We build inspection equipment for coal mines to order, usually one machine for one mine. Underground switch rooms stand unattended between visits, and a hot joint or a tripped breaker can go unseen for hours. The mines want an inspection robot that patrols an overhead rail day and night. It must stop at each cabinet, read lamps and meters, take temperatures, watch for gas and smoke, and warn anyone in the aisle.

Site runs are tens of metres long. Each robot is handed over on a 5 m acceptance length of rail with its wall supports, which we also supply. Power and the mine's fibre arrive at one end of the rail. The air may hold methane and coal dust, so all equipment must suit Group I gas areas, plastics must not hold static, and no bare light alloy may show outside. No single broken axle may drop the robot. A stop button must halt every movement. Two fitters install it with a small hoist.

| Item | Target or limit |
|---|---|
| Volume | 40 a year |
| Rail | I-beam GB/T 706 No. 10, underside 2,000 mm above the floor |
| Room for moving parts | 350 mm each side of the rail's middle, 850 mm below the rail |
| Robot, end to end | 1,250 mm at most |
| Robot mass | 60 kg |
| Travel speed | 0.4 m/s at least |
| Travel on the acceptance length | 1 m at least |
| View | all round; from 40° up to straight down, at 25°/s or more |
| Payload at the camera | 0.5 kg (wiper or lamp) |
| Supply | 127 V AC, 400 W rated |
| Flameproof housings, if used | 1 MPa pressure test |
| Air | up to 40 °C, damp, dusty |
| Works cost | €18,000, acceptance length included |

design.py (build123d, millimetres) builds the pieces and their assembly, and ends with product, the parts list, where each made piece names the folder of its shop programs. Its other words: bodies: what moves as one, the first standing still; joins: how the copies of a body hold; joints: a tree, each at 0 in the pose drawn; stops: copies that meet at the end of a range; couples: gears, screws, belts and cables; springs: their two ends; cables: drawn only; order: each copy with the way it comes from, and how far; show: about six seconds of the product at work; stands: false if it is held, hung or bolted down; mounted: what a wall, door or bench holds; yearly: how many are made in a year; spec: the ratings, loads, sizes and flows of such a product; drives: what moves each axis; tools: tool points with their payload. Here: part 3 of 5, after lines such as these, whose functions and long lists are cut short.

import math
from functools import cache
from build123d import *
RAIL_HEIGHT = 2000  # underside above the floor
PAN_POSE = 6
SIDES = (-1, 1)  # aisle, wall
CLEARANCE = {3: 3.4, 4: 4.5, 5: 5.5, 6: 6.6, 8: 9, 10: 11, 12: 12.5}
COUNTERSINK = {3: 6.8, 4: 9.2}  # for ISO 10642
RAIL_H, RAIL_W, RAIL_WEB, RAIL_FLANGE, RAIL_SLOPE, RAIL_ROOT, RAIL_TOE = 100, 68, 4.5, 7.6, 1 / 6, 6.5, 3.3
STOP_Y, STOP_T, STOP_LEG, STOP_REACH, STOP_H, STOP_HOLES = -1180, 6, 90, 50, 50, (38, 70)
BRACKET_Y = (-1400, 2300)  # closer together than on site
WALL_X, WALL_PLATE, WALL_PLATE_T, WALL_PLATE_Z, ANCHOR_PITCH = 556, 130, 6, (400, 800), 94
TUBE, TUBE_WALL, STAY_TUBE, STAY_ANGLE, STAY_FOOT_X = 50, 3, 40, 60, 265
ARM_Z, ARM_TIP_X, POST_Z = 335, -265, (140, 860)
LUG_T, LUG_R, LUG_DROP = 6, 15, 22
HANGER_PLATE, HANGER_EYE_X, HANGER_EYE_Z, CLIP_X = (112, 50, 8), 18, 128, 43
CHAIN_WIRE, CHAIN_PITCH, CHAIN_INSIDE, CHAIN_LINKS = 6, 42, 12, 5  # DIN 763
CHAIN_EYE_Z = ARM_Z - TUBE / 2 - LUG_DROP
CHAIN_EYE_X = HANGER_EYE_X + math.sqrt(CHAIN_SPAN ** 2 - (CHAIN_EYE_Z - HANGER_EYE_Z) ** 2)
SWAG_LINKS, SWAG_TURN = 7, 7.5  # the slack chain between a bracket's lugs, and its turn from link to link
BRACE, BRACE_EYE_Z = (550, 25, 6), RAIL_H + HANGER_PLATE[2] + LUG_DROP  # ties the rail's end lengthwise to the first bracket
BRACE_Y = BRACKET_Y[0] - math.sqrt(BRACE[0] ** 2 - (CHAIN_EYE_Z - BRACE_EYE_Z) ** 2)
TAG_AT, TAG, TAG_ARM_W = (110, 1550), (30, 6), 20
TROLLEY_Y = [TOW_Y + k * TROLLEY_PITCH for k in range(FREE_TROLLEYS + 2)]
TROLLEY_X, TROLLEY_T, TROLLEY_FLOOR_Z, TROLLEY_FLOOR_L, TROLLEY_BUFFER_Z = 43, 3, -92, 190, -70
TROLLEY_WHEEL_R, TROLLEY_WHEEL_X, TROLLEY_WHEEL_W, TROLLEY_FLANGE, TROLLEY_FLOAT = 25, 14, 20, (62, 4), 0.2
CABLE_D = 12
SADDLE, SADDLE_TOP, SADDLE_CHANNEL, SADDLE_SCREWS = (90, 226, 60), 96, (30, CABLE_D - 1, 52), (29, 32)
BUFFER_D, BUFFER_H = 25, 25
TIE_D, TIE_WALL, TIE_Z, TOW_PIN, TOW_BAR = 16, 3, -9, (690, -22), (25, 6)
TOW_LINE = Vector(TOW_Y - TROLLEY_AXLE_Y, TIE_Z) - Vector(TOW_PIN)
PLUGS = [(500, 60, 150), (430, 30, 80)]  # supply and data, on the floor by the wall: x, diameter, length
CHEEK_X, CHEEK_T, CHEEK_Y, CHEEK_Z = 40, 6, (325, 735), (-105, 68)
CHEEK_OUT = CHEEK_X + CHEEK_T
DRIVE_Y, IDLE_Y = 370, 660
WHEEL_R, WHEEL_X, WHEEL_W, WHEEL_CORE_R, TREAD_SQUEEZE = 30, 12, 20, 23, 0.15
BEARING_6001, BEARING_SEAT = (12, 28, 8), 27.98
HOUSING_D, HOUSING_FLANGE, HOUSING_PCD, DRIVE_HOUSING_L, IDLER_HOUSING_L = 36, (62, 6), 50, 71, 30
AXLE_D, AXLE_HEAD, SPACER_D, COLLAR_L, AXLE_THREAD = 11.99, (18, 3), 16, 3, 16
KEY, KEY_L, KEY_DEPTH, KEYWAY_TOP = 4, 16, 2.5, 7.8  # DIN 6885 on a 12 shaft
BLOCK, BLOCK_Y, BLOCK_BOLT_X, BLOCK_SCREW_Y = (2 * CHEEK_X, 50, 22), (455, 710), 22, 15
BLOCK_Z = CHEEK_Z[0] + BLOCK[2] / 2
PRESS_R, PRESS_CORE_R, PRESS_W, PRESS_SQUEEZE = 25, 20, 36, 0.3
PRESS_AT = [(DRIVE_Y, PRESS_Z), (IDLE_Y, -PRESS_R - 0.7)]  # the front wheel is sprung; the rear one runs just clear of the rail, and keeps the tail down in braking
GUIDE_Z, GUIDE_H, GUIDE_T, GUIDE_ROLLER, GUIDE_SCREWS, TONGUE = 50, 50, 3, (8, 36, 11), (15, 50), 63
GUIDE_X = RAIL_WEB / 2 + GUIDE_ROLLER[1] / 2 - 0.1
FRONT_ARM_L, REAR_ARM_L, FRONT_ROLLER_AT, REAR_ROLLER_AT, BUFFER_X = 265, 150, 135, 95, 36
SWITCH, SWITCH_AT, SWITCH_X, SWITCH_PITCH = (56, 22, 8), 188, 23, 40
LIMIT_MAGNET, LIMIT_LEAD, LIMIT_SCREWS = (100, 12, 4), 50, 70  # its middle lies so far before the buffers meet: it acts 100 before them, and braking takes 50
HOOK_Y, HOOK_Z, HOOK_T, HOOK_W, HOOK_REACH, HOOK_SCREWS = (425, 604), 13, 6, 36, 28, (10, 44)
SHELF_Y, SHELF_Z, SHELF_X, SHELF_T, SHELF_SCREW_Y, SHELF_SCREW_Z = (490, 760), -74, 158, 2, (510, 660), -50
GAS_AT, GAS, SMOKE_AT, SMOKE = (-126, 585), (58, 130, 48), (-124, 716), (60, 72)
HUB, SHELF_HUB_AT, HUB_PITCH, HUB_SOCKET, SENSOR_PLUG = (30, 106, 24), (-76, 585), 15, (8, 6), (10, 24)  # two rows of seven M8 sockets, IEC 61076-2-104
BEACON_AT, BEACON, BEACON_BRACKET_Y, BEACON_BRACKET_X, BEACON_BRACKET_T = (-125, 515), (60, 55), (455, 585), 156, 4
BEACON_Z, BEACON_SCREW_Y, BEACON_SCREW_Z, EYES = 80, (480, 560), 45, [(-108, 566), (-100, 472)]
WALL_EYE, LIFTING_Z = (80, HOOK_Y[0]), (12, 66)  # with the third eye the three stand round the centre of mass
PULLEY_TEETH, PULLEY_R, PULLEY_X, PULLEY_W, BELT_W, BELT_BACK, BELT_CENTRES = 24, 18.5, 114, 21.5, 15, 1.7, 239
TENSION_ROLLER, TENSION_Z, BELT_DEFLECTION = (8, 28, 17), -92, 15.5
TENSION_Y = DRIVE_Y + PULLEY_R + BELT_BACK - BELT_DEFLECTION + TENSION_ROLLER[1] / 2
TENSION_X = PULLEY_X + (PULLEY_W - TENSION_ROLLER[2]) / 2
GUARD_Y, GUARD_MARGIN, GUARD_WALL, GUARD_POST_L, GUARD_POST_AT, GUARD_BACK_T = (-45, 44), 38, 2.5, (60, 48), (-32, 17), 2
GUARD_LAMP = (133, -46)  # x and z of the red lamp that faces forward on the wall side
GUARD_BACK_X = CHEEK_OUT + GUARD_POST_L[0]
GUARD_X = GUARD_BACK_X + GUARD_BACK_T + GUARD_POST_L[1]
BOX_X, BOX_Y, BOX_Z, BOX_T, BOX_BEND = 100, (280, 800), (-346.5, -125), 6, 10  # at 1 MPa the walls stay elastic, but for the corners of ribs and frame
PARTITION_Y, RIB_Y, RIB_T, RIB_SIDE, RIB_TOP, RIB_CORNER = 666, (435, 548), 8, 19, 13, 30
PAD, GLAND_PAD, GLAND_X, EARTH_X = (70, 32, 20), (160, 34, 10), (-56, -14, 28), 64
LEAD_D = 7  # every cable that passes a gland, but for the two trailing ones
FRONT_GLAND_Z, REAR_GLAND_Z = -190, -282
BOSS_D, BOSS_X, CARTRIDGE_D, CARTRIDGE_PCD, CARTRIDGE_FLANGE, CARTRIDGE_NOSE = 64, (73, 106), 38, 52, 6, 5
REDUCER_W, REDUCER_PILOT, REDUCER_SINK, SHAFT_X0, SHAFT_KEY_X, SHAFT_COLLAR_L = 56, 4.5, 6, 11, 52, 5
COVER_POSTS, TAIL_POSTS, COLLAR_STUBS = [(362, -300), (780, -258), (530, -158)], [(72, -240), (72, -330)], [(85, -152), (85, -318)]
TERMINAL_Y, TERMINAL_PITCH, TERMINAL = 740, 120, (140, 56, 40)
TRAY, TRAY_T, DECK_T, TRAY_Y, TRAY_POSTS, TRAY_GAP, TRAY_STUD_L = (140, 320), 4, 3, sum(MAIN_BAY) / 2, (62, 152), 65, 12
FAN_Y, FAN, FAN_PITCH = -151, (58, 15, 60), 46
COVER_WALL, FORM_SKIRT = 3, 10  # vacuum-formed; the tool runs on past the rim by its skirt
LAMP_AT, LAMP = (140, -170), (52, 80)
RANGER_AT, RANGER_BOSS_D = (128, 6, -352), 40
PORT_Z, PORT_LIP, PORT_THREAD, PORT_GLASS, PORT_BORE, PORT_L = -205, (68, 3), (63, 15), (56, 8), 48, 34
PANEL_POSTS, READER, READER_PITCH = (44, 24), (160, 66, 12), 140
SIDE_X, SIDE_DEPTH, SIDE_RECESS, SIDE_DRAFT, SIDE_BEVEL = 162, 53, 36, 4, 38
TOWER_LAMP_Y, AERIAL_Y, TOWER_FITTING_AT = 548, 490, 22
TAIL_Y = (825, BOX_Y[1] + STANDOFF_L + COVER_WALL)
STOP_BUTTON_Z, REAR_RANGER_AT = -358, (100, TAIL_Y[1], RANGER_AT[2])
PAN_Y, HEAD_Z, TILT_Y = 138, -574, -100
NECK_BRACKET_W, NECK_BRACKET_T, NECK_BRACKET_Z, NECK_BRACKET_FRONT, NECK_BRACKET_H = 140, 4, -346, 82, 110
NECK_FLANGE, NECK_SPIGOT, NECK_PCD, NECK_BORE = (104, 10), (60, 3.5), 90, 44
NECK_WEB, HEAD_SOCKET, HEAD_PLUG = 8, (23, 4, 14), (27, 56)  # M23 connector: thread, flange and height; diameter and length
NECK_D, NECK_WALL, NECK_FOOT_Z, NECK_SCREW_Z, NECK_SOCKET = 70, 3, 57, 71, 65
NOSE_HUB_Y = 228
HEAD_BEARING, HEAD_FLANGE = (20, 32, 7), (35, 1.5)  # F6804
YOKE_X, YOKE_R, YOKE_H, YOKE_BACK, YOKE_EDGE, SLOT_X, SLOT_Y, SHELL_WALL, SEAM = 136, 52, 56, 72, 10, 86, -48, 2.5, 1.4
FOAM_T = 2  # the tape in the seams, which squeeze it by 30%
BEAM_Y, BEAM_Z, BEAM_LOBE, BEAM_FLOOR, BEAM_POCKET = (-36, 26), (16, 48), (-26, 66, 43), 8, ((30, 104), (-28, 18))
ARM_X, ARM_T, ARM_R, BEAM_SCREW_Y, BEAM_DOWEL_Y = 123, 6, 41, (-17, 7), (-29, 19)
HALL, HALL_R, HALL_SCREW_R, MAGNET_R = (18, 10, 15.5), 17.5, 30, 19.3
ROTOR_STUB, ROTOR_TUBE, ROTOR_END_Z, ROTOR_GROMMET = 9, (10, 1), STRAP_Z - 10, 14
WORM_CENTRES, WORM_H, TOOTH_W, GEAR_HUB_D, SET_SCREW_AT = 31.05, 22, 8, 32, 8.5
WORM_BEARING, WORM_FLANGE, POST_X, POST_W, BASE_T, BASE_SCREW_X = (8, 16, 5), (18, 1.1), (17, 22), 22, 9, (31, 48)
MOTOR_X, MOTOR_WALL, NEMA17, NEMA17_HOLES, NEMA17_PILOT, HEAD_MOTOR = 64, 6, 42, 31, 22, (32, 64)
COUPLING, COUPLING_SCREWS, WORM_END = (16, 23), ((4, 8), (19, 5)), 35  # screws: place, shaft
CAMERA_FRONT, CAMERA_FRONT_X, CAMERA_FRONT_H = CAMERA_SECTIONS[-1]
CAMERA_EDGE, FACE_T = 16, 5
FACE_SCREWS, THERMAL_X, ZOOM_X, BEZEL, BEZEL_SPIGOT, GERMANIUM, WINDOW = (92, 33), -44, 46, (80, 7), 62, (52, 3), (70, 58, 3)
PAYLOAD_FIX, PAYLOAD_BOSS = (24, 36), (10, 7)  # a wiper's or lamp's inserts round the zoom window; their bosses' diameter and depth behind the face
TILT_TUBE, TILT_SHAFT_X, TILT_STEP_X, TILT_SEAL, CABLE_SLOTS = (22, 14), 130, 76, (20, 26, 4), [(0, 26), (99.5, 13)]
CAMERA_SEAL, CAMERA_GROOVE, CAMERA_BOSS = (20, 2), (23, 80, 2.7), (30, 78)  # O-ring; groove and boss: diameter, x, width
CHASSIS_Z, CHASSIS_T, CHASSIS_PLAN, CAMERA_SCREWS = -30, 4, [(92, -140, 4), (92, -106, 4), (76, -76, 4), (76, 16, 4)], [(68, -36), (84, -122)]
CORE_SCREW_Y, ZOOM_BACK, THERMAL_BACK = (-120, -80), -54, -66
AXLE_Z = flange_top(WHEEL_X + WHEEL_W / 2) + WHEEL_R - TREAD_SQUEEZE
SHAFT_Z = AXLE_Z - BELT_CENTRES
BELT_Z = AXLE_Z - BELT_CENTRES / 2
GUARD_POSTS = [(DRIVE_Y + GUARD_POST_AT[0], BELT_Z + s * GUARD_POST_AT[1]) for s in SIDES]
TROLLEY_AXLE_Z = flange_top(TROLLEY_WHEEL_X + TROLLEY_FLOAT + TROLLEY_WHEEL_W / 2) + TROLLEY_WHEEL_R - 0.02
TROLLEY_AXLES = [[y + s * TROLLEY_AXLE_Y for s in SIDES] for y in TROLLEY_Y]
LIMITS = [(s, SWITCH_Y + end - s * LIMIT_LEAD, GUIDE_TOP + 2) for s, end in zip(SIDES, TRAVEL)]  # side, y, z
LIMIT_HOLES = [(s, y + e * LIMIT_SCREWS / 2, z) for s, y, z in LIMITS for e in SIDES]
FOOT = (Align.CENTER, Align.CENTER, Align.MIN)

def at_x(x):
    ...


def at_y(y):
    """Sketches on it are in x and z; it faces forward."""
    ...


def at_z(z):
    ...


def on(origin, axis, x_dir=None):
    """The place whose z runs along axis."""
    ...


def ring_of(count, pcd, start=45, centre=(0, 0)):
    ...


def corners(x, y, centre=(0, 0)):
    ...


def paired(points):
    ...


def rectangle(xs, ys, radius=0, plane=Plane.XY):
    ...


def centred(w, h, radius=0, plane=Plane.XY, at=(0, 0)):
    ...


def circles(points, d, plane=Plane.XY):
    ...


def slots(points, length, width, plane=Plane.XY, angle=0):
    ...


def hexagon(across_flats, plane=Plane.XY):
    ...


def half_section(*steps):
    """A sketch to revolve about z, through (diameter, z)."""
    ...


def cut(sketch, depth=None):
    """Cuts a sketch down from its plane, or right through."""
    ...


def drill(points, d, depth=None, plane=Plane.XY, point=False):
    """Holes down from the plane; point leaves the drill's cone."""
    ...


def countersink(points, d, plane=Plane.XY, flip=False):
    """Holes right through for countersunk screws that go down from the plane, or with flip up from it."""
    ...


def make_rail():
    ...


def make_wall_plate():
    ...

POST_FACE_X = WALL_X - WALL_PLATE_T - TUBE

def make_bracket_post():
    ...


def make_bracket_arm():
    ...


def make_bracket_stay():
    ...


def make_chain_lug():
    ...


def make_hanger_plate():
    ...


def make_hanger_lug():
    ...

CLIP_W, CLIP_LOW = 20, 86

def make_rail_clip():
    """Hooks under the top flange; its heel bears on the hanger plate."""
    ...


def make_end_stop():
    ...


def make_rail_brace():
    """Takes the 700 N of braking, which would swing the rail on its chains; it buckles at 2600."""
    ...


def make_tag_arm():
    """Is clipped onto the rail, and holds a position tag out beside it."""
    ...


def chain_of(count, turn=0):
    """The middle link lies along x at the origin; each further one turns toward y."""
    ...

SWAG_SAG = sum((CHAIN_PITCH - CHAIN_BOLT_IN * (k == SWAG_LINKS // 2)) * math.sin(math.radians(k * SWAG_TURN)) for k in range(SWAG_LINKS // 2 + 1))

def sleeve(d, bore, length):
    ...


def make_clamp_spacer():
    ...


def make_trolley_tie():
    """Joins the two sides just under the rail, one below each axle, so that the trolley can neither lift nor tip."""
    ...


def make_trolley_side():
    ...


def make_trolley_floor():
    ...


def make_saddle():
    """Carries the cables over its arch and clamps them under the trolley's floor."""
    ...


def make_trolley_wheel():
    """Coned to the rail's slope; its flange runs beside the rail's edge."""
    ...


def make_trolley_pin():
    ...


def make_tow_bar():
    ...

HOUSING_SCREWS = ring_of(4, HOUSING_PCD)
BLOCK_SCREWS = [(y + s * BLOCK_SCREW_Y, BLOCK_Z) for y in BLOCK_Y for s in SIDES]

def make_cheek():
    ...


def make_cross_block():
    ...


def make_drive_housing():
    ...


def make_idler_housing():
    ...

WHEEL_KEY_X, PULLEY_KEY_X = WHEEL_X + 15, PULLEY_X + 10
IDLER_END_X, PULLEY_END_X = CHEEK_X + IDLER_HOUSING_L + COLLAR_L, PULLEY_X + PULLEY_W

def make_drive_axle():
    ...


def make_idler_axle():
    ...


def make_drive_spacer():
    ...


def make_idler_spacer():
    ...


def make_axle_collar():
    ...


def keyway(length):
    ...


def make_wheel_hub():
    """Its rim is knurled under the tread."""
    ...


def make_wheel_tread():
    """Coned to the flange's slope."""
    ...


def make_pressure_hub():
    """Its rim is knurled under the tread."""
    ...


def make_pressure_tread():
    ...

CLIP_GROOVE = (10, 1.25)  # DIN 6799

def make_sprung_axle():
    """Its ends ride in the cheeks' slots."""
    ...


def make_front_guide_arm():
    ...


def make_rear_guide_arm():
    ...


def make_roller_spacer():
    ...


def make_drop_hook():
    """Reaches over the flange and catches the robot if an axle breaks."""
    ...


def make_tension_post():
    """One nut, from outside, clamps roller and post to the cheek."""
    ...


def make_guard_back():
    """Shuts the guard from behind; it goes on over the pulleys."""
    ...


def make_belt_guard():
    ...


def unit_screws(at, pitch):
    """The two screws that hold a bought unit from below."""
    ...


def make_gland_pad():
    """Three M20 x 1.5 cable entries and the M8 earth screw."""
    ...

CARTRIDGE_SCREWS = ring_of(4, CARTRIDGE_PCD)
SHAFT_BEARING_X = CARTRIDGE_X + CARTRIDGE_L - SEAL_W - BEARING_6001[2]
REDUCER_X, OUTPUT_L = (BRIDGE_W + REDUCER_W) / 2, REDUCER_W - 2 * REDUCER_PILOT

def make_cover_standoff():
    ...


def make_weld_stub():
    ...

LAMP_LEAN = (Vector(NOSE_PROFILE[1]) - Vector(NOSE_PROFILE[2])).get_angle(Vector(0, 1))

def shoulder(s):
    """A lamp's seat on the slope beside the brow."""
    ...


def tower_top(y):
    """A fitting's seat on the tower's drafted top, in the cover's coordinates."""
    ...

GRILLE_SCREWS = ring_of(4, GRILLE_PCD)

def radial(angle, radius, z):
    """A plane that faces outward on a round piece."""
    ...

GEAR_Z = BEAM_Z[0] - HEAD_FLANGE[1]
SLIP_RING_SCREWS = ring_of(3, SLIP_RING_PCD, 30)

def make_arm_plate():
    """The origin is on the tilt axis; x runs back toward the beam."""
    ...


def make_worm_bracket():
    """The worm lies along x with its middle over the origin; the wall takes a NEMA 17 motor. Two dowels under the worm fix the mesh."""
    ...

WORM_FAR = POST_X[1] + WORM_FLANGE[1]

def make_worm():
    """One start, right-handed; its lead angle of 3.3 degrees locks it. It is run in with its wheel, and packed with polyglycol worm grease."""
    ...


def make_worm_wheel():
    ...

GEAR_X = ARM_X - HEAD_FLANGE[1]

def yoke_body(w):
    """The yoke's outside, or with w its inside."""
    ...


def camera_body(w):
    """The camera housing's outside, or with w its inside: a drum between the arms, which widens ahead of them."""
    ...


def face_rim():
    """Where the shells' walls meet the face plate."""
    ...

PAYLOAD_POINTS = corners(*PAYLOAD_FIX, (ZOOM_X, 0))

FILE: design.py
def make_face_plate():
    w, h, t = WINDOW
    with BuildPart() as part:
        extrude(centred(2 * CAMERA_FRONT_X, 2 * CAMERA_FRONT_H, CAMERA_EDGE), FACE_T)
        chamfer(part.edges().group_by(Axis.Z)[-1], 1.5)
        extrude(face_rim(), SEAM, mode=Mode.SUBTRACT)
        drill([(THERMAL_X, 0)], BEZEL_SPIGOT + 0.5)
        cut(centred(w + 0.6, h + 0.6, 6.3, at_z(FACE_T), (ZOOM_X, 0)), t + 0.2)
        cut(centred(w - 7, h - 7, 5.5, at=(ZOOM_X, 0)))
        drill(corners(*FACE_SCREWS), CLEARANCE[3])
        extrude(circles(PAYLOAD_POINTS, PAYLOAD_BOSS[0]), -PAYLOAD_BOSS[1])
        drill(PAYLOAD_POINTS, 5, 10, at_z(FACE_T))  # M4 inserts, in blind holes that keep the dust out
    return part.part


def make_lens_bezel():
    (d, h), (glass, _) = BEZEL, GERMANIUM
    with BuildPart() as part:
        revolve(half_section((glass + 0.2, -FACE_T), (BEZEL_SPIGOT - 1, -FACE_T), (BEZEL_SPIGOT, 0.5 - FACE_T), (BEZEL_SPIGOT, 0), (d, 0), (d, h - 1.5), (d - 3, h), (glass + 6, h), (glass - 6, 2.5), (glass - 6, 1), (glass + 0.2, 1)))
    return part.part


# ---------------------------------------------------------------- standard parts
CAP_HEAD = {3: (5.5, 2.5), 4: (7, 3), 5: (8.5, 4), 6: (10, 5), 8: (13, 6), 10: (16, 8)}  # ISO 4762: head, key
BUTTON_HEAD = {3: (5.7, 1.65, 2), 4: (7.6, 2.2, 2.5), 5: (9.5, 2.75, 3), 6: (10.5, 3.3, 4)}  # ISO 7380: head, height, key
FLATS = {5: 8, 6: 10, 8: 13, 10: 16, 12: 18, 20: 30, 22: 34, 63: 72}
HEX_HEAD_H = {5: 3.5, 6: 4, 8: 5.3, 10: 6.4}  # ISO 4017
LOCK_NUT_H = {6: (5.2, 7), 8: (6.8, 9.2), 10: (8.4, 11.4)}  # ISO 7040
THIN_NUT_H = {12: 6, 20: 10, 22: 11, 63: 7}  # ISO 4035
WIDE_WASHER = (18, 6.4, 1.6)  # ISO 7093 M6
WASHER = {6: (12, 6.4, 1.6), 8: (16, 8.4, 1.6), 10: (20, 10.5, 2)}  # ISO 7089


def shank(d, length):
    return [(0, -length), (0.8 * d, -length), (d, 0.1 * d - length), (d, 0)]


@cache
def cap_screw(d, length):
    head, key = CAP_HEAD[d]
    with BuildPart() as part:
        revolve(half_section(*shank(d, length), (head, 0), (head, 0.9 * d), (0.9 * head, d), (0, d)))
        cut(hexagon(key, at_z(d)), 0.55 * d)
    return part.part


@cache
def button_screw(d, length):
    head, h, key = BUTTON_HEAD[d]
    with BuildPart() as part:
        revolve(half_section(*shank(d, length), (head, 0), (head, 0.15 * h), (0.8 * head, 0.65 * h), (0.5 * head, h), (0, h)))
        cut(hexagon(key, at_z(h)), 0.6 * h)
    return part.part


@cache
def sunk_screw(d, length):
    with BuildPart() as part:
        revolve(half_section(*shank(d, length)[:-1], (d, -0.62 * d), (2.24 * d, 0), (0, 0)))
        cut(hexagon(BUTTON_HEAD[d][2]), 0.44 * d)
    return part.part


def sunk_by(d):
    """How far a countersunk head lies under the face."""
    return (COUNTERSINK[d] - 2.24 * d) / 2


def make_weld_stud():
    return turned((0, 0), (7.5, 0), (7.5, 1), (6, 1), (6, TRAY_STUD_L - 0.6), (4.8, TRAY_STUD_L), (0, TRAY_STUD_L))


@cache
def hex_bolt(d, length):
    with BuildPart() as part:
        revolve(half_section(*shank(d, length), (0, 0)))
        extrude(hexagon(FLATS[d]), HEX_HEAD_H[d])
    return part.part


def make_coach_bolt():
    """DIN 603 M8 x 110; its square neck rides in the cheek's slot."""
    with BuildPart() as part:
        revolve(half_section(*shank(8, 110), (20, 0), (20, 0.8), (15, 3), (7, 4.4), (0, 4.4)))
        extrude(centred(8, 8), -4.5)
    return part.part


@cache
def set_screw(d, length):
    with BuildPart() as part:
        revolve(half_section(*shank(d, length), (0, 0)))
        cut(hexagon(d / 2), 2)
    return part.part


@cache
def lock_nut(d):
    with BuildPart() as part:
        extrude(hexagon(FLATS[d]), LOCK_NUT_H[d][0])
        extrude(circles([(0, 0)], 0.9 * FLATS[d]), LOCK_NUT_H[d][1])
        drill([(0, 0)], d)
    return part.part


@cache
def nut(d, h):
    with BuildPart() as part:
        extrude(hexagon(FLATS[d]), h)
        drill([(0, 0)], d)
    return part.part


def thin_nut(d):
    return nut(d, THIN_NUT_H[d])


@cache
def washer(d):
    return sleeve(*WASHER[d])


@cache
def insert(d, length):
    with BuildPart() as part:
        revolve(half_section((d, 0), (d + 1, 0), (d + 1, -length), (d, -length)))
    return part.part


@cache
def dowel(d, length):
    with BuildPart() as part:
        revolve(half_section((0, 0), (0.8 * d, 0), (d, 0.1 * d), (d, length - 0.1 * d), (0.8 * d, length), (0, length)))
    return part.part


def e_clip(groove, d, t):
    with BuildPart() as part:
        add(sleeve(d, groove, t))
        cut(rectangle((0, d), (-0.42 * groove, 0.42 * groove)))
    return part.part


def o_ring(bore, cord):
    with BuildPart() as part:
        Torus((bore + cord) / 2, cord / 2)
    return part.part


def grommet(bore, hole, wall):
    return turned((bore, -wall - 2), (hole + 4, -wall - 2), (hole + 4, -wall), (hole, -wall), (hole, 0), (hole + 4, 0), (hole + 4, 2), (bore, 2))


def foam_tape(sketch):
    """Drawn unsqueezed."""
    with BuildPart() as part:
        extrude(sketch, FOAM_T / 2, both=True)
    return part.part


def seam_tapes(body, shaft):
    """The lengths of tape on a shell's wall, from the left; shaft is what parts them."""
    wall = section(body(0), Plane.XY) - section(body(SHELL_WALL), Plane.XY) - shaft
    return [foam_tape(face) for face in sorted(wall.faces(), key=lambda f: f.bounding_box().min.X)]


def make_key():
    with BuildPart() as part:
        extrude(slots([(0, 0)], KEY_L, KEY), KEY)
    return part.part


def bearing_rings(size, land, flange=None):
    """Inner and outer ring; land is the inner ring's outside."""
    bore, d, wide = size
    with BuildPart() as outer:
        extrude(circles([(0, 0)], d), wide)
        if flange:
            extrude(circles([(0, 0)], flange[0]), flange[1])
        drill([(0, 0)], land + 0.2)
        if flange:
            drill([(0, 0)], (land + d) / 2, 0.4, at_z(0.4))
            drill([(0, 0)], (land + d) / 2, 0.4, at_z(wide))
    return sleeve(land, bore, wide), outer.part


def roller_rings(size):
    """A track roller's inner ring and its tyre."""
    bore, d, wide = size
    with BuildPart() as tyre:
        revolve(half_section((bore + 5.2, 0.5), (d, 0.5, 0.5), (d, wide - 0.5, 0.5), (bore + 5.2, wide - 0.5)))
    return sleeve(bore + 5, bore, wide), tyre.part


def turned(*steps):
    with BuildPart() as part:
        revolve(half_section(*steps))
    return part.part


def hex_spacer(d, flats, length, stud=False):
    with BuildPart() as part:
        extrude(hexagon(flats), length)
        drill([(0, 0)], d, 14, at_z(length))
        if stud:
            revolve(half_section(*shank(d, 12), (0, 0)))
        else:
            drill([(0, 0)], d, 14, at_z(14))
    return part.part


def make_tube_plug():
    bore = TUBE - 2 * TUBE_WALL
    with BuildPart() as part:
        extrude(centred(TUBE, TUBE, 2 * TUBE_WALL), 4)
        chamfer(part.edges().group_by(Axis.Z)[-1], 1.5)
        extrude(centred(bore, bore, TUBE_WALL) - centred(bore - 5, bore - 5, 1), -14)
    return part.part


def make_buffer():
    return turned(*shank(6, 12), (BUFFER_D, 0), (BUFFER_D, BUFFER_H, 3), (0, BUFFER_H))


def make_eye_bolt():
    with BuildPart() as part:
        revolve(half_section(*shank(8, 13), (20, 0), (20, 3), (12, 6), (0, 6)))
        with Locations(Pos(0, 0, 18.5) * Rot(90, 0, 0)):
            Torus(14, 4)
    return part.part


def make_pulley(flanged):
    """HTD 24-5M-15, bored 12 with a keyway. The wheel's pulley has no flanges, so that the belt slides onto it."""
    rim, inner = 2 * PULLEY_R, (PULLEY_W - BELT_W - 1.5) / 2
    flange = [(rim + 6, 0), (rim + 6, 1), (rim, inner)] if flanged else [(rim - 1, 0), (rim, 0.5)]
    with BuildPart() as part:
        revolve(half_section((12, 0), *flange, *[(d, PULLEY_W - z) for d, z in flange[::-1]], (12, PULLEY_W)))
        extrude(circles(ring_of(PULLEY_TEETH, rim - 1.2, 7.5), 3.1, at_z(inner + 0.2)), BELT_W + 1.1, mode=Mode.SUBTRACT)
        keyway(PULLEY_W)
    return part.part


def belt_line(r):
    """The belt's outline r from the pulleys' axes; the tension roller presses its rear run in."""
    roller, back = Vector(TENSION_Y - DRIVE_Y, TENSION_Z - BELT_Z), TENSION_ROLLER[1] / 2 + PULLEY_R + BELT_BACK - r
    centres, touch = [Vector(0, s * BELT_CENTRES / 2) for s in SIDES], []
    for s, centre in zip(SIDES, centres):
        span = roller - centre
        way = span.normalized().rotate(Axis.Z, s * math.degrees(math.acos((r + back) / span.length)))
        touch.append((centre + way * r, roller - way * back))
    with BuildSketch() as sketch:
        with BuildLine():
            for s, centre, (pulley, pressed) in zip(SIDES, centres, touch):
                ThreePointArc(centre - Vector(r, 0), centre + Vector(0, s * r), pulley)
                Line(pulley, pressed)
            ThreePointArc(touch[0][1], roller - Vector(back, 0), touch[1][1])
            Line(*[c - Vector(r, 0) for c in centres])
        make_face()
    return sketch.sketch


def make_belt():
    with BuildPart() as part:
        extrude(belt_line(PULLEY_R + BELT_BACK), BELT_W / 2, both=True)
        cut(belt_line(PULLEY_R))
    return part.part


def gland(cable):
    """Drawn tightened, with its sealing ring closed on the cable."""
    with BuildPart() as part:
        revolve(half_section((cable, -15), (20, -15), (20, 0), (22, 0), (22, 26), (17, 30), (cable, 30)))
        for z, h in ((0, 6), (12, 12)):
            extrude(hexagon(24, at_z(z)), h)
        drill([(0, 0)], cable)
    return part.part


def screw_plug(size, thread_d, reach):
    """A keyed round plug. Its ring screws onto the socket, or with a negative reach into it."""
    d, length = size
    return turned((0, reach), (thread_d, reach), (thread_d, 0), (d, 0), (d, 0.4 * length), (0.9 * d, 0.4 * length), (0.9 * d, 0.75 * length), (0.6 * d, length), (0, length))


def make_head_socket():
    d, flange, h = HEAD_SOCKET
    with BuildPart() as part:
        revolve(half_section((0, -NECK_WEB), (20, -NECK_WEB), (20, 0), (d, 0), (d, h), (0, h)))
        extrude(hexagon(d + 2), flange)
    return part.part


def make_plug(d, length):
    return turned((0, 0), (0.4 * d, 0), (0.5 * d, 0.2 * length), (0.8 * d, 0.3 * length), (0.8 * d, 0.7 * length), (d, 0.7 * length), (d, 0.9 * length), (0.7 * d, 0.9 * length), (0.7 * d, length), (0, length))


def make_blanking_plug():
    return turned((0, -6), (12, -6), (13.2, -3.5), (12.5, -GUARD_WALL), (12.5, 0), (16, 0), (14, 1.5), (0, 1.5))


# ---------------------------------------------------------------- bought units
WORM_OFFSET, GEAR_MOTOR_L = 28, 186


def make_gear_motor():
    """Worm reducer, motor, brake and encoder; each face has a pilot recess, and four counterbored holes go through."""
    w = REDUCER_W / 2
    with BuildPart() as part:
        extrude(rectangle((-35, 35), (-35, WORM_OFFSET + 27), 10), w, both=True)
        extrude(centred(56, 56, 6, at_x(35), (WORM_OFFSET, 0)), 10)
        for d, start, end in ((56, 45, 128), (52, 128, 131), (56, 131, 164), (44, 164, GEAR_MOTOR_L)):
            extrude(circles([(WORM_OFFSET, 0)], d, at_x(start)), end - start)
        drill([(0, 0)], 20.2)
        for face in (at_z(w), -at_z(-w)):
            drill([(0, 0)], CARTRIDGE_D + 0.1, REDUCER_PILOT, face)
            drill(CARTRIDGE_SCREWS, 10, REDUCER_SINK, face)
        drill(CARTRIDGE_SCREWS, CLEARANCE[5])
    return part.part


def make_reducer_output():
    with BuildPart() as part:
        extrude(circles([(0, 0)], 20), OUTPUT_L / 2, both=True)
        drill([(0, 0)], 12)
        cut(rectangle((0, KEYWAY_TOP), (-KEY / 2, KEY / 2)))
    return part.part


def make_head_motor():
    """NEMA 17 flange, planetary gear, motor, and its potted encoder and driver."""
    d, length = HEAD_MOTOR
    with BuildPart() as part:
        extrude(centred(NEMA17, NEMA17, 3), -8)
        revolve(half_section((0, -length), (d - 2, -length), (d, 1 - length), (d, -28), (d - 2, -28), (d - 2, -26), (d, -26), (d, 0), (NEMA17_PILOT, 0), (NEMA17_PILOT, 2), (0, 2)))
        drill([(0, 0)], 5.1, 18, at_z(2))
        drill(corners(NEMA17_HOLES / 2, NEMA17_HOLES / 2), 3, 5)
    return part.part


def make_head_motor_shaft():
    return turned((0, -15), (5, -15), (5, 23.5), (4, 24), (0, 24))


def make_coupling():
    d, length = COUPLING
    with BuildPart() as part:
        revolve(half_section((8, 0), (d, 0), (d, 8), (d - 3, 8), (d - 3, 15), (d, 15), (d, length), (5, length), (5, 12), (8, 12)))
        for z, _ in COUPLING_SCREWS:
            drill([(0, 0)], 3, d / 2, radial(90, d / 2, z))
    return part.part


def make_slip_ring():
    with BuildPart() as part:
        revolve(half_section((8, 0), (44.5, 0), (44.5, 2.5), (22, 2.5), (22, 38), (0, 38), (0, 32), (8, 32)))
        drill(SLIP_RING_SCREWS, 5.5)
    return part.part


def make_slip_ring_rotor():
    return turned((0, -ROTOR_STUB), (7.8, -ROTOR_STUB), (7.8, 31.8), (0, 31.8))


def make_home_sensor():
    length, w, h = HALL
    with BuildPart() as part:
        extrude(rectangle((HALL_R, HALL_R + length), (-w / 2, w / 2), 1), h)
        drill([(HALL_SCREW_R, 0)], CLEARANCE[3])
    return part.part


def lip_seal(bore, d, wide):
    return turned((bore + 3, 0), (d, 0), (d, wide), (bore + 2, wide), (bore, wide / 2 + 0.4), (bore, wide / 2 - 0.4))


def make_neck_seal():
    """Drawn free: it is stretched onto the neck and its lip presses on the yoke."""
    return turned((NECK_D + 10, -0.5), (NECK_D + 12, 0.5), (NECK_D + 4, 3.5), (NECK_D + 10, 4.5), (NECK_D + 7, 9), (NECK_D - 1.6, 9), (NECK_D - 1.6, 2.5), (NECK_D + 2, 2.5))


def boxed_unit(size, pitch, terminals=True):
    """A cased unit with two M4 holes in its foot and a row of plug-in terminals across each end of its top."""
    w, length, h = size
    with BuildPart() as part:
        extrude(centred(w, length, 3), h - 8 * terminals)
        if terminals:
            extrude(centred(w - 8, length - 26, 2), h)
            for s in SIDES:
                extrude(centred(w - 14, 8, 0, at=(0, s * (length / 2 - 6))), h)
        drill(unit_screws((0, 0), pitch), 4, 8, at_z(8))
    return part.part


HUB_SOCKETS = paired([(HUB_PITCH / 2, k * HUB_PITCH) for k in range(-3, 4)])


def make_sensor_hub():
    with BuildPart() as part:
        add(boxed_unit(HUB, 80, terminals=False))
        drill(HUB_SOCKETS, HUB_SOCKET[0], HUB_SOCKET[1] + 1, at_z(HUB[2]))
    return part.part


def make_fan():
    w, t, h = FAN
    with BuildPart() as part:
        extrude(centred(w, h, 2, Plane.XZ, (0, h / 2)), t / 2, both=True)
        cut(circles([(0, h / 2)], w - 6, Plane.XZ) - circles([(0, h / 2)], 24, Plane.XZ) - centred(w, 3, 0, Plane.XZ, (0, h / 2)))
        drill(paired([(FAN_PITCH / 2, 0)]), 4, 8, at_z(8))
    return part.part


def make_limit_magnet():
    with BuildPart() as part:
        add(block(*LIMIT_MAGNET))
        countersink(paired([(LIMIT_SCREWS / 2, 0)]), 3, at_z(LIMIT_MAGNET[2]))
    return part.part


def make_gas_detector():
    with BuildPart() as part:
        add(boxed_unit(GAS, 100, terminals=False))
        extrude(circles([(0, y) for y in (-40, 0, 40)], 24, at_z(GAS[2])), 12)  # sintered sensing heads
    return part.part


def make_smoke_sensor():
    d, h = SMOKE
    with BuildPart() as part:
        revolve(half_section((0, 0), (d - 8, 0), (d - 8, 22), (d, 26), (d, 52), (d - 10, 54), (d - 10, 62), (d - 4, 64), (d - 20, h), (0, h)))
        drill(unit_screws((0, 0), 36), 4, 8, at_z(8))
    return part.part


def make_limit_switch():
    with BuildPart() as part:
        extrude(centred(SWITCH[1], SWITCH[0], 3), SWITCH[2])
        drill(unit_screws((0, 0), SWITCH_PITCH), CLEARANCE[3])
        drill(unit_screws((0, 0), SWITCH_PITCH), 6.5, 3.5, at_z(SWITCH[2]))
    return part.part


def block(w, h, t, radius=0):
    with BuildPart() as part:
        extrude(centred(w, h, radius), t)
    return part.part


def make_terminal_block():
    w, deep, h = TERMINAL
    with BuildPart() as part:
        extrude(centred(w, deep, 2), 4)
        for k in range(8):
            extrude(centred(11, deep - 4, 0, at=((k - 3.5) * 12, 0)), h)
        drill(paired([(TERMINAL_PITCH / 2, 0)]), CLEARANCE[6])
    return part.part


def on_stem(*steps, stem=14):
    """A fitting on an M12 x 1 stem."""
    return turned((0, -stem), (12, -stem), (12, 0), *steps)


def make_front_lamp():
    """Its foot is cut to the slope of the nose's shoulder."""
    d, h = LAMP
    with BuildPart() as part:
        add(Rot(LAMP_LEAN, 0, 0) * turned((0, -d), (d - 6, -d), (d - 6, h - 44), (d - 2, h - 42), (d - 2, h - 18), (d, h - 17), (d, h - 2), (d - 4, h), (d - 18, h), (d - 18, h - 5), (0, h - 5)))
        split(bisect_by=Plane.XY)
        add(on_stem((0, 0)))
    return part.part


def make_lamp_lens():
    d, h = LAMP
    return turned((0, h - 5), (d - 18, h - 5), (d - 18, h - 2), (d - 32, h), (0, h + 0.5))


def make_ranger():
    return on_stem((22, 0), (22, 17), (20, 18), (15, 18), (15, 15), (0, 15), stem=30)


def make_warning_lamp():
    return on_stem((40, 0), (40, 6), (36, 6), (36, 30, 14), (0, 30))


def make_beacon():
    d, h = BEACON
    return on_stem((d - 6, 0), (d - 6, 5), (d, 6), (d, h, 6), (0, h))


def make_aerial():
    with BuildPart() as part:
        add(on_stem((22, 0), (22, 16), (12, 28), (0, 28)))
        with Locations(Pos(0, 0, 22) * Rot(48, 0, 0)):
            Cylinder(2.5, 125, align=FOOT)
    return part.part


def make_stop_button():
    return turned((0, -44), (19, -44), (19, -18), (22, -18), (22, 0), (30, 0), (30, 10), (20, 10), (20, 16), (40, 17), (40, 27, 6), (0, 29))


def make_sounder():
    with BuildPart() as part:
        revolve(half_section((0, -44), (54, -44), (54, -28), (92, -7), (114, -7), (114, 0), (84, 0), (30, -16), (0, -12)))
        drill(GRILLE_SCREWS, 4)
    return part.part


def make_tag_reader():
    w, h, t = READER
    with BuildPart() as part:
        extrude(centred(w, h, 4, at_z(3)), t - 3)
        extrude(circles(paired([(READER_PITCH / 2, 0)]), 12), 3)
        drill(paired([(READER_PITCH / 2, 0)]), 4, 7, at_z(7))
    return part.part

def make_forward_camera():
    return turned((0, 3), (22, 3), (34, 0), (PORT_BORE, 0), (PORT_BORE, 52), (36, 60), (0, 60))


def camera_core(w, top, back, lens, lens_back):
    """A camera module on its foot, with two M4 holes; the origin is on its optical axis."""
    front = CAMERA_FRONT + 3
    with BuildPart() as part:
        extrude(rectangle((-w / 2, w / 2), (CHASSIS_Z, top), 3, at_y(back)), back - lens_back)
        extrude(circles([(0, 0)], lens, at_y(lens_back)), lens_back - front)
        drill([(0, 0)], lens - 8, 3, at_y(front))
        drill([(0, y) for y in CORE_SCREW_Y], 4, 8, at_z(CHASSIS_Z + 8))
    return part.part


# ---------------------------------------------------------------- places
RAIL = Pos(0, 0, RAIL_HEIGHT)
NECK = RAIL * Pos(0, PAN_Y, HEAD_Z)
YOKE = NECK * Rot(0, 0, PAN_POSE)
CAMERA = YOKE * Pos(0, TILT_Y, 0)
X, Y, Z = Vector(1, 0, 0), Vector(0, 1, 0), Vector(0, 0, 1)
DRIVES = [YOKE * on((0, WORM_CENTRES, BEAM_Z[0]), -Z, X), YOKE * on((-ARM_X, TILT_Y, -WORM_CENTRES), X, Y)]  # pan, tilt
GEARS = [NECK * on((0, 0, GEAR_Z), -Z, -X), CAMERA * on((-GEAR_X, 0, 0), X, -Y)]


def up(x, y, z, frame=RAIL):
    return frame * Pos(x, y, z)


def down(x, y, z, frame=RAIL):
    return frame * on((x, y, z), -Z, X)


def fore(x, y, z, frame=RAIL):
    return frame * on((x, y, z), -Y, X)


def aft(x, y, z, frame=RAIL):
    return frame * on((x, y, z), Y, X)


def outward(s, x, y, z, frame=RAIL):
    """On side s, x from the middle, facing away from it."""
    return frame * on((s * x, y, z), X * s, Y * s)


def inward(s, x, y, z, frame=RAIL):
    return frame * on((s * x, y, z), X * -s, Y * -s)


def across(x, frame=RAIL):
    return frame * Location(at_x(x))


def along_worm(drive, x, way=1, y=0, z=WORM_H):
    return drive * on((x, y, z), X * way, Y)


def keyed(s, x, z):
    return outward(s, 0, DRIVE_Y, z) * Location(radial(0, AXLE_D / 2 - KEY_DEPTH, x))


def on_tower(s, y):
    return outward(s, SIDE_X, 0, 0) * Location(tower_top(s * y))


FLIP = Rot(180, 0, 0)
CHAIN_EYES = [(s * x, y, z) for y in BRACKET_Y for s in SIDES for x, z in ((HANGER_EYE_X, HANGER_EYE_Z), (CHAIN_EYE_X, CHAIN_EYE_Z))]
CHAIN_FACE = LUG_T / 2 + CHAIN_WIRE
WHEELS = [(s, y) for s in SIDES for y in (DRIVE_Y, IDLE_Y)]
HOUSING_L = {DRIVE_Y: DRIVE_HOUSING_L, IDLE_Y: IDLER_HOUSING_L}
NUT_X = {DRIVE_Y: PULLEY_END_X, IDLE_Y: IDLER_END_X}
WHEEL_BEARINGS = [outward(s, CHEEK_X + x, y, AXLE_Z) for s, y in WHEELS for x in (0, HOUSING_L[y] - BEARING_6001[2])]
SHAFT_BEARINGS = [outward(s, SHAFT_BEARING_X, DRIVE_Y, SHAFT_Z) for s in SIDES]
PRESSURE_BEARINGS = [inward(s, PRESS_W / 2, *p) for p in PRESS_AT for s in SIDES]
ROLLERS = [(s * GUIDE_X, y) for s in SIDES for y in (CHEEK_Y[0] - FRONT_ROLLER_AT, CHEEK_Y[1] + REAR_ROLLER_AT)]
ARM_TIPS = [on((s * BUFFER_X, y, GUIDE_Z), way) for s in SIDES for y, way in ((CHEEK_Y[0] - FRONT_ARM_L, -Y), (CHEEK_Y[1] + REAR_ARM_L, Y))]
TROLLEY_TIPS = [on((0, y + s * TROLLEY_FLOOR_L / 2, TROLLEY_BUFFER_Z), Y * s) for y in TROLLEY_Y for s in SIDES]
TROLLEY_WHEELS = [(s, y) for axles in TROLLEY_AXLES[:-1] for s in SIDES for y in axles]
TIE_Y, CLIP_Y = [y for axles in TROLLEY_AXLES for y in axles], (*BRACKET_Y, BRACE_Y, TAG_AT[1])
BRACE_EYES = [(BRACKET_Y[0], CHAIN_EYE_Z), (BRACE_Y, BRACE_EYE_Z)]
SADDLE_Z = TROLLEY_FLOOR_Z - TROLLEY_T
EYE_SEATS = [(*p, BEACON_Z, BEACON_BRACKET_T) for p in EYES] + [(*WALL_EYE, LIFTING_Z[0] + HOOK_T, HOOK_T)]  # x, y, z and the plate's thickness
NOSE_HUB_TOP, SHELF_HUB_TOP = NECK_BRACKET_Z + NECK_BRACKET_T + HUB[2], SHELF_Z + HUB[2]
SHELF_ROWS = (("aisle sounder", "aisle lamp", "aisle limit", "beacon", None, "gas", "smoke"), ("wall limit", "guard lamp", "aerial", "wall lamp", "wall sounder", "wall rear ranger", "aisle rear ranger"))
NOSE_ROW = ("aisle front lamp", "aisle ranger", None, "reader", "camera", "wall ranger", "wall front lamp")
PORTS = {name: (SHELF_HUB_AT[0] + s * HUB_PITCH / 2, SHELF_HUB_AT[1] + (k - 3) * HUB_PITCH, SHELF_HUB_TOP) for s, row in zip(SIDES, SHELF_ROWS) for k, name in enumerate(row) if name}
PORTS |= {name: ((k - 3) * HUB_PITCH, NOSE_HUB_Y - HUB_PITCH / 2, NOSE_HUB_TOP) for k, name in enumerate(NOSE_ROW) if name}
GLAND_PADS = [(BOX_Y[0], FRONT_GLAND_Z, -1), (PARTITION_Y + BOX_T / 2, REAR_GLAND_Z, 1), (BOX_Y[1], REAR_GLAND_Z, 1)]  # wall's face, height, way
GLAND_SEATS = [RAIL * on((x, y + way * GLAND_PAD[2], z), Y * way, X) for y, z, way in GLAND_PADS for x in GLAND_X]
TRAILING_ENTRIES = (4, 6, 7)  # both trailing cables pass the rear wall, and the fibre the partition too
STEM_SEATS = [(RAIL * Location(shoulder(s)), COVER_WALL) for s in SIDES] + [(fore(*p), COVER_WALL) for p in paired([RANGER_AT])]
STEM_SEATS += [(on_tower(s, y), COVER_WALL) for s, y in ((-1, TOWER_LAMP_Y), (1, TOWER_LAMP_Y), (1, AERIAL_Y))]
STEM_SEATS += [(down(*BEACON_AT, BEACON_Z - BEACON_BRACKET_T), BEACON_BRACKET_T)]
STEM_SEATS += [(fore(GUARD_LAMP[0], DRIVE_Y + GUARD_Y[0], GUARD_LAMP[1]), GUARD_WALL)]
STEM_SEATS += [(aft(*p), COVER_WALL) for p in paired([REAR_RANGER_AT])]
COVER_SEATS = [outward(s, SIDE_X + SIDE_DEPTH, *p) for s in SIDES for p in COVER_POSTS] + [aft(x, TAIL_Y[1], z) for x, z in paired(TAIL_POSTS)]
POST_MID_X = POST_FACE_X + TUBE / 2
PLUG_PLACES = [fore(x, TROLLEY_Y[-1] - 100, d / 2 - RAIL_HEIGHT) for x, d, _ in PLUGS]
PORT, PORT_SEAT = aft(0, 0, PORT_Z), PORT_GLASS[1] + 1 - PORT_LIP[1]
HEAD_BEARINGS = [up(0, 0, GEAR_Z, YOKE), down(0, 0, BEAM_Z[1] + HEAD_FLANGE[1], YOKE)] + [outward(s, GEAR_X, 0, 0, CAMERA) for s in SIDES]
WORM_BEARINGS = [along_worm(drive, s * WORM_FAR, -s) for drive in DRIVES for s in SIDES]
HOME_SENSORS = [YOKE * on((0, 0, BEAM_Z[0]), -Z, -Y), CAMERA * on((-ARM_X, 0, 0), X, Z)]
STOP_COLLAR = CAMERA * on((GEAR_X, 0, 0), -X, -Y)
FACE_Y, HEAD_PLUG_Z = CAMERA_FRONT - FACE_T, NECK_BRACKET_Z + NECK_SPIGOT[1] + HEAD_SOCKET[1]

if __name__ == "__main__":
    wall_plate, post, arm, stay, chain = make_wall_plate(), make_bracket_post(), make_bracket_arm(), make_bracket_stay(), chain_of(CHAIN_LINKS)
    chain_lug, hanger_plate, hanger_lug, clip, end_stop = make_chain_lug(), make_hanger_plate(), make_hanger_lug(), make_rail_clip(), make_end_stop()
    trolley_side, trolley_floor, saddle, buffer = make_trolley_side(), make_trolley_floor(), make_saddle(), make_buffer()
    trolley_wheel, trolley_pin, trolley_tie, clamp_spacer = make_trolley_wheel(), make_trolley_pin(), make_trolley_tie(), make_clamp_spacer()
    cheek, cross_block, hook, hub, tread, key = make_cheek(), make_cross_block(), make_drop_hook(), make_wheel_hub(), make_wheel_tread(), make_key()
    front_arm, rear_arm, roller_spacer, belt, guard = make_front_guide_arm(), make_rear_guide_arm(), make_roller_spacer(), make_belt(), make_belt_guard()
    inner_6001, outer_6001 = bearing_rings(BEARING_6001, 17.1)
    head_inner, head_outer = bearing_rings(HEAD_BEARING, 23.8, HEAD_FLANGE)
    worm_inner, worm_outer = bearing_rings(WORM_BEARING, 10.4, WORM_FLANGE)
    (guide_ring, guide_tyre), (tension_ring, tension_tyre) = roller_rings(GUIDE_ROLLER), roller_rings(TENSION_ROLLER)
    cable_gland, lead_gland, sensor_plug, swag = gland(CABLE_D), gland(LEAD_D), screw_plug(SENSOR_PLUG, HUB_SOCKET[0], -HUB_SOCKET[1]), chain_of(SWAG_LINKS, SWAG_TURN)
    gland_pad, standoff, stub, collar = make_gland_pad(), make_cover_standoff(), make_weld_stub(), make_axle_collar()
    worm, worm_wheel, worm_bracket, arm_plate, head_motor = make_worm(), make_worm_wheel(), make_worm_bracket(), make_arm_plate(), make_head_motor()
    sensor_hub, tray_post, guard_post = make_sensor_hub(), hex_spacer(6, 10, TRAY_GAP), hex_spacer(6, 10, GUARD_POST_L[0])
    wide_washer, tube_plug, washer_t = sleeve(*WIDE_WASHER), make_tube_plug(), WIDE_WASHER[2]
    yoke_outer_tape, yoke_inner_tape = seam_tapes(yoke_body, centred(2 * SLOT_X + 20, TILT_SEAL[1], at=(0, TILT_Y)))
    camera_side_tape, camera_back_tape, _ = seam_tapes(camera_body, centred(2 * YOKE_X, CAMERA_SEAL[0] + 2 * CAMERA_SEAL[1]))
    tape_z, axle_clip = (FOAM_T - SEAM) / 2, e_clip(CLIP_GROOVE[0], 20, 1.2)
    stay_way = X.rotate(Axis.Y, -STAY_ANGLE)

    assembly = Compound(children=[
        RAIL * make_rail(),  # Rail-1
        *[inward(1, WALL_X, y, z) * wall_plate for y in BRACKET_Y for z in WALL_PLATE_Z],  # Wall plate
        *[up(POST_MID_X, y, POST_Z[0]) * post for y in BRACKET_Y],  # Bracket post
        *[outward(1, ARM_TIP_X, y, ARM_Z) * arm for y in BRACKET_Y],  # Bracket arm
        *[RAIL * on((STAY_FOOT_X, y, ARM_Z + TUBE / 2), stay_way, Y.cross(stay_way)) * stay for y in BRACKET_Y],  # Bracket stay
        *[end * tube_plug for y in BRACKET_Y for end in (down(POST_MID_X, y, POST_Z[0]), up(POST_MID_X, y, POST_Z[1]), inward(1, ARM_TIP_X, y, ARM_Z))],  # Tube plug
        *[fore(x, y + LUG_T / 2, z) * chain_lug for x, y, z in CHAIN_EYES[1::2]],  # Chain lug
        *[across(-LUG_T / 2) * Pos(eye) * Rot(0, 0, turn) * chain_lug for eye, turn in zip(BRACE_EYES, (0, 180))],  # Chain lug
        *[up(0, y, RAIL_H) * hanger_plate for y in CLIP_Y[:3]],  # Hanger plate
        *[fore(0, y + LUG_T / 2, HANGER_EYE_Z) * hanger_lug for y in BRACKET_Y],  # Hanger lug
        *[RAIL * on((Vector(a) + Vector(b)) / 2 - Y * (CHAIN_FACE - CHAIN_WIRE / 2), -Y, Vector(b) - Vector(a)) * chain for a, b in zip(CHAIN_EYES[::2], CHAIN_EYES[1::2])],  # Chain
        *[fore(0, y + CHAIN_FACE - CHAIN_WIRE / 2, CHAIN_EYE_Z - SWAG_SAG) * swag for y in BRACKET_Y],  # Slack chain
        *[fore(x, y - CHAIN_FACE, z) * washer(10) for x, y, z in CHAIN_EYES],  # Chain washer
        *[aft(x, y + CHAIN_FACE, z) * washer(10) for x, y, z in CHAIN_EYES[1::2]],  # Chain washer
        *[fore(x, y - CHAIN_FACE - 2, z) * hex_bolt(10, 30) for x, y, z in CHAIN_EYES[::2]],  # Chain bolt
        *[fore(x, y - CHAIN_FACE - 2, z) * hex_bolt(10, 40) for x, y, z in CHAIN_EYES[1::2]],  # Lug bolt
        *[aft(x, y + (LUG_T / 2, CHAIN_FACE + 2)[k % 2], z) * lock_nut(10) for k, (x, y, z) in enumerate(CHAIN_EYES)],  # Chain nut
        across(LUG_T / 2) * Pos(BRACE_EYES[0]) * Rot(0, 0, X.get_signed_angle(Vector(BRACE_EYES[1]) - Vector(BRACE_EYES[0]), Z)) * make_rail_brace(),  # Rail brace-1
        *[outward(-1, LUG_T / 2, *eye) * hex_bolt(10, 30) for eye in BRACE_EYES],  # Brace bolt
        *[outward(1, LUG_T / 2 + BRACE[2], *eye) * lock_nut(10) for eye in BRACE_EYES],  # Brace nut
        up(0, TAG_AT[1], RAIL_H) * make_tag_arm(),  # Tag arm-1
        down(*TAG_AT, RAIL_H) * sleeve(TAG[0], CLEARANCE[4], TAG[1]),  # Position tag-1
        down(*TAG_AT, RAIL_H - TAG[1]) * button_screw(4, 12),  # Tag screw-1
        *[RAIL * on((s * CLIP_X, y + s * CLIP_W / 2, RAIL_H), Y * -s, X * s) * clip for y in CLIP_Y for s in SIDES],  # Rail clip
        *[up(s * CLIP_X, y, RAIL_H + HANGER_PLATE[2]) * hex_bolt(8, 20) for y in CLIP_Y for s in SIDES],  # Clip bolt
        *[RAIL * on((s * RAIL_WEB / 2, STOP_Y - STOP_LEG, GUIDE_Z), X * s, Y) * end_stop for s in SIDES],  # End stop
        *[outward(-1, RAIL_WEB / 2 + STOP_T, STOP_Y - y, GUIDE_Z) * hex_bolt(8, 30) for y in STOP_HOLES],  # End stop bolt
        *[outward(1, RAIL_WEB / 2 + STOP_T, STOP_Y - y, GUIDE_Z) * lock_nut(8) for y in STOP_HOLES],  # End stop nut
        *[outward(s, RAIL_WEB / 2, y, z) * make_limit_magnet() for s, y, z in LIMITS],  # Limit magnet
        *[outward(s, RAIL_WEB / 2 + LIMIT_MAGNET[2] - sunk_by(3), y, z) * sunk_screw(3, 8) for s, y, z in LIMIT_HOLES],  # Magnet screw

        *[up(0, y, 0) * Rot(0, 0, 90 - 90 * s) * trolley_side for y in TROLLEY_Y for s in SIDES],  # Trolley side
        *[up(0, y, TROLLEY_FLOOR_Z) * trolley_floor for y in TROLLEY_Y],  # Trolley floor
        *[up(0, y, SADDLE_Z) * saddle for y in TROLLEY_Y],  # Cable saddle
        *[up(*p, SADDLE_Z) * insert(6, 12) for y in TROLLEY_Y for p in corners(*SADDLE_SCREWS, (0, y))],  # Saddle insert
        *[up(*p, TROLLEY_FLOOR_Z + TROLLEY_T) * cap_screw(6, 16) for y in TROLLEY_Y for p in corners(*SADDLE_SCREWS, (0, y))],  # Saddle screw
        *[RAIL * tip * buffer for tip in ARM_TIPS + TROLLEY_TIPS],  # Buffer
        *[RAIL * tip * Pos(0, 0, -GUIDE_T) * FLIP * lock_nut(6) for tip in ARM_TIPS + TROLLEY_TIPS],  # Buffer nut
        *[outward(s, TROLLEY_WHEEL_X + TROLLEY_FLOAT, y, TROLLEY_AXLE_Z) * trolley_wheel for s, y in TROLLEY_WHEELS],  # Trolley wheel
        *[outward(s, TROLLEY_WHEEL_X, y, TROLLEY_AXLE_Z) * trolley_pin for s, y in TROLLEY_WHEELS],  # Trolley pin
        *[outward(s, TROLLEY_X + TROLLEY_T, y, TROLLEY_AXLE_Z) * lock_nut(8) for s, y in TROLLEY_WHEELS],  # Trolley nut
        *[outward(s, RAIL_WEB / 2, y, TROLLEY_AXLE_Z) * clamp_spacer for y in TROLLEY_AXLES[-1] for s in SIDES],  # Clamp spacer
        *[outward(1, -TROLLEY_X, y, TIE_Z) * trolley_tie for y in TIE_Y],  # Trolley tie
        *[outward(-1, TROLLEY_X + TROLLEY_T + TOW_BAR[1] * (y == TIE_Y[0]), y, TIE_Z) * hex_bolt(8, 110) for y in TIE_Y],  # Tie bolt
        *[outward(1, TROLLEY_X + TROLLEY_T, y, TIE_Z) * lock_nut(8) for y in TIE_Y],  # Tie nut
        *[outward(-1, TROLLEY_X + TROLLEY_T, y, TROLLEY_AXLE_Z) * hex_bolt(8, 110) for y in TROLLEY_AXLES[-1]],  # Clamp bolt
        *[outward(1, TROLLEY_X + TROLLEY_T, y, TROLLEY_AXLE_Z) * lock_nut(8) for y in TROLLEY_AXLES[-1]],  # Clamp nut
        across(-CHEEK_OUT - TOW_BAR[1]) * Pos(TOW_PIN) * Rot(0, 0, X.get_signed_angle(TOW_LINE, Z)) * make_tow_bar(),  # Tow bar-1
        outward(-1, CHEEK_OUT + TOW_BAR[1], *TOW_PIN) * hex_bolt(8, 25),  # Tow screw-1
        inward(-1, CHEEK_X, *TOW_PIN) * lock_nut(8),  # Tow nut-1
        PLUG_PLACES[0] * make_plug(*PLUGS[0][1:]),  # Supply plug-1
        PLUG_PLACES[1] * make_plug(*PLUGS[1][1:]),  # Data plug-1

        *[across(x) * cheek for x in (-CHEEK_OUT, CHEEK_X)],  # Carriage cheek
        *[up(0, y, BLOCK_Z) * cross_block for y in BLOCK_Y],  # Cross block
        *[outward(s, CHEEK_X - 9, y, BLOCK_Z) * dowel(5, 14) for s in SIDES for y in BLOCK_Y],  # Block dowel
        *[outward(s, CHEEK_OUT, *p) * cap_screw(8, 20) for s in SIDES for p in BLOCK_SCREWS],  # Block screw
        *[up(s * BLOCK_BOLT_X, y, CHEEK_Z[0] + BLOCK[2]) * washer(10) for s in SIDES for y in BLOCK_Y],  # Hanging washer
        *[up(s * BLOCK_BOLT_X, y, CHEEK_Z[0] + BLOCK[2] + 2) * cap_screw(10, 35) for s in SIDES for y in BLOCK_Y],  # Hanging screw
        *[outward(s, CHEEK_X, DRIVE_Y, AXLE_Z) * make_drive_housing() for s in SIDES],  # Drive housing
        *[outward(s, CHEEK_X, IDLE_Y, AXLE_Z) * make_idler_housing() for s in SIDES],  # Idler housing
        *[outward(s, CHEEK_OUT + HOUSING_FLANGE[1], y + u, AXLE_Z + v) * cap_screw(5, 12) for s, y in WHEELS for u, v in HOUSING_SCREWS],  # Housing screw
        *[place * inner_6001 for place in WHEEL_BEARINGS + SHAFT_BEARINGS + PRESSURE_BEARINGS],  # Bearing inner ring
        *[place * outer_6001 for place in WHEEL_BEARINGS + SHAFT_BEARINGS + PRESSURE_BEARINGS],  # Bearing outer ring
        *[outward(s, CHEEK_X + BEARING_6001[2], DRIVE_Y, AXLE_Z) * make_drive_spacer() for s in SIDES],  # Drive spacer
        *[outward(s, CHEEK_X + BEARING_6001[2], IDLE_Y, AXLE_Z) * make_idler_spacer() for s in SIDES],  # Idler spacer
        *[outward(s, 0, DRIVE_Y, AXLE_Z) * make_drive_axle() for s in SIDES],  # Drive axle
        *[outward(s, 0, IDLE_Y, AXLE_Z) * make_idler_axle() for s in SIDES],  # Idler axle
        *[outward(s, WHEEL_X, y, AXLE_Z) * hub for s, y in WHEELS],  # Wheel hub
        *[outward(s, WHEEL_X, y, AXLE_Z) * tread for s, y in WHEELS],  # Wheel tread
        *[outward(s, CHEEK_X + HOUSING_L[y], y, AXLE_Z) * collar for s, y in WHEELS],  # Axle collar
        *[keyed(s, x, z) * key for s in SIDES for x, z in ((WHEEL_KEY_X, AXLE_Z), (PULLEY_KEY_X, AXLE_Z), (SHAFT_KEY_X, SHAFT_Z), (PULLEY_KEY_X, SHAFT_Z))],  # Key
        *[outward(s, PULLEY_X, DRIVE_Y, SHAFT_Z) * make_pulley(True) for s in SIDES],  # Pulley
        *[outward(s, PULLEY_X, DRIVE_Y, AXLE_Z) * make_pulley(False) for s in SIDES],  # Plain pulley
        *[outward(s, NUT_X[y], y, AXLE_Z) * washer(10) for s, y in WHEELS],  # Axle washer
        *[outward(s, NUT_X[y] + 2, y, AXLE_Z) * lock_nut(10) for s, y in WHEELS],  # Axle nut
        *[across(s * (PULLEY_X + PULLEY_W / 2)) * Pos(DRIVE_Y, BELT_Z) * belt for s in SIDES],  # Belt
        *[outward(s, CHEEK_OUT, TENSION_Y, TENSION_Z) * make_tension_post() for s in SIDES],  # Tension post
        *[inward(s, CHEEK_X, TENSION_Y, TENSION_Z) * make_coach_bolt() for s in SIDES],  # Tension bolt
        *[outward(s, TENSION_X, TENSION_Y, TENSION_Z) * tension_ring for s in SIDES],  # Tension roller ring
        *[outward(s, TENSION_X, TENSION_Y, TENSION_Z) * tension_tyre for s in SIDES],  # Tension roller
        *[outward(s, TENSION_X + TENSION_ROLLER[2], TENSION_Y, TENSION_Z) * washer(8) for s in SIDES],  # Tension washer
        *[outward(s, TENSION_X + TENSION_ROLLER[2] + WASHER[8][2], TENSION_Y, TENSION_Z) * lock_nut(8) for s in SIDES],  # Tension nut
        *[outward(s, CHEEK_OUT, *p) * guard_post for s in SIDES for p in GUARD_POSTS],  # Guard post
        *[inward(s, CHEEK_X, *p) * cap_screw(6, 16) for s in SIDES for p in GUARD_POSTS],  # Guard post screw
        *[across(x) * Pos(DRIVE_Y, BELT_Z) * make_guard_back() for x in (-GUARD_BACK_X - GUARD_BACK_T, GUARD_BACK_X)],  # Guard back
        *[outward(s, GUARD_BACK_X + GUARD_BACK_T, *p) * hex_spacer(6, 13, GUARD_POST_L[1], stud=True) for s in SIDES for p in GUARD_POSTS],  # Guard spacer
        *[RAIL * on((s * GUARD_X, DRIVE_Y, BELT_Z), X * s, Y) * guard for s in SIDES],  # Belt guard
        *[outward(s, GUARD_X + GUARD_WALL, *p) * wide_washer for s in SIDES for p in GUARD_POSTS],  # Guard washer
        *[outward(s, GUARD_X + GUARD_WALL + washer_t, *p) * button_screw(6, 12) for s in SIDES for p in GUARD_POSTS],  # Guard screw
        *[inward(1, PRESS_W / 2, *p) * make_pressure_hub() for p in PRESS_AT],  # Pressure hub
        *[inward(1, PRESS_W / 2, *p) * make_pressure_tread() for p in PRESS_AT],  # Pressure tread
        outward(1, 0, *PRESS_AT[0]) * make_sprung_axle(),  # Sprung axle-1
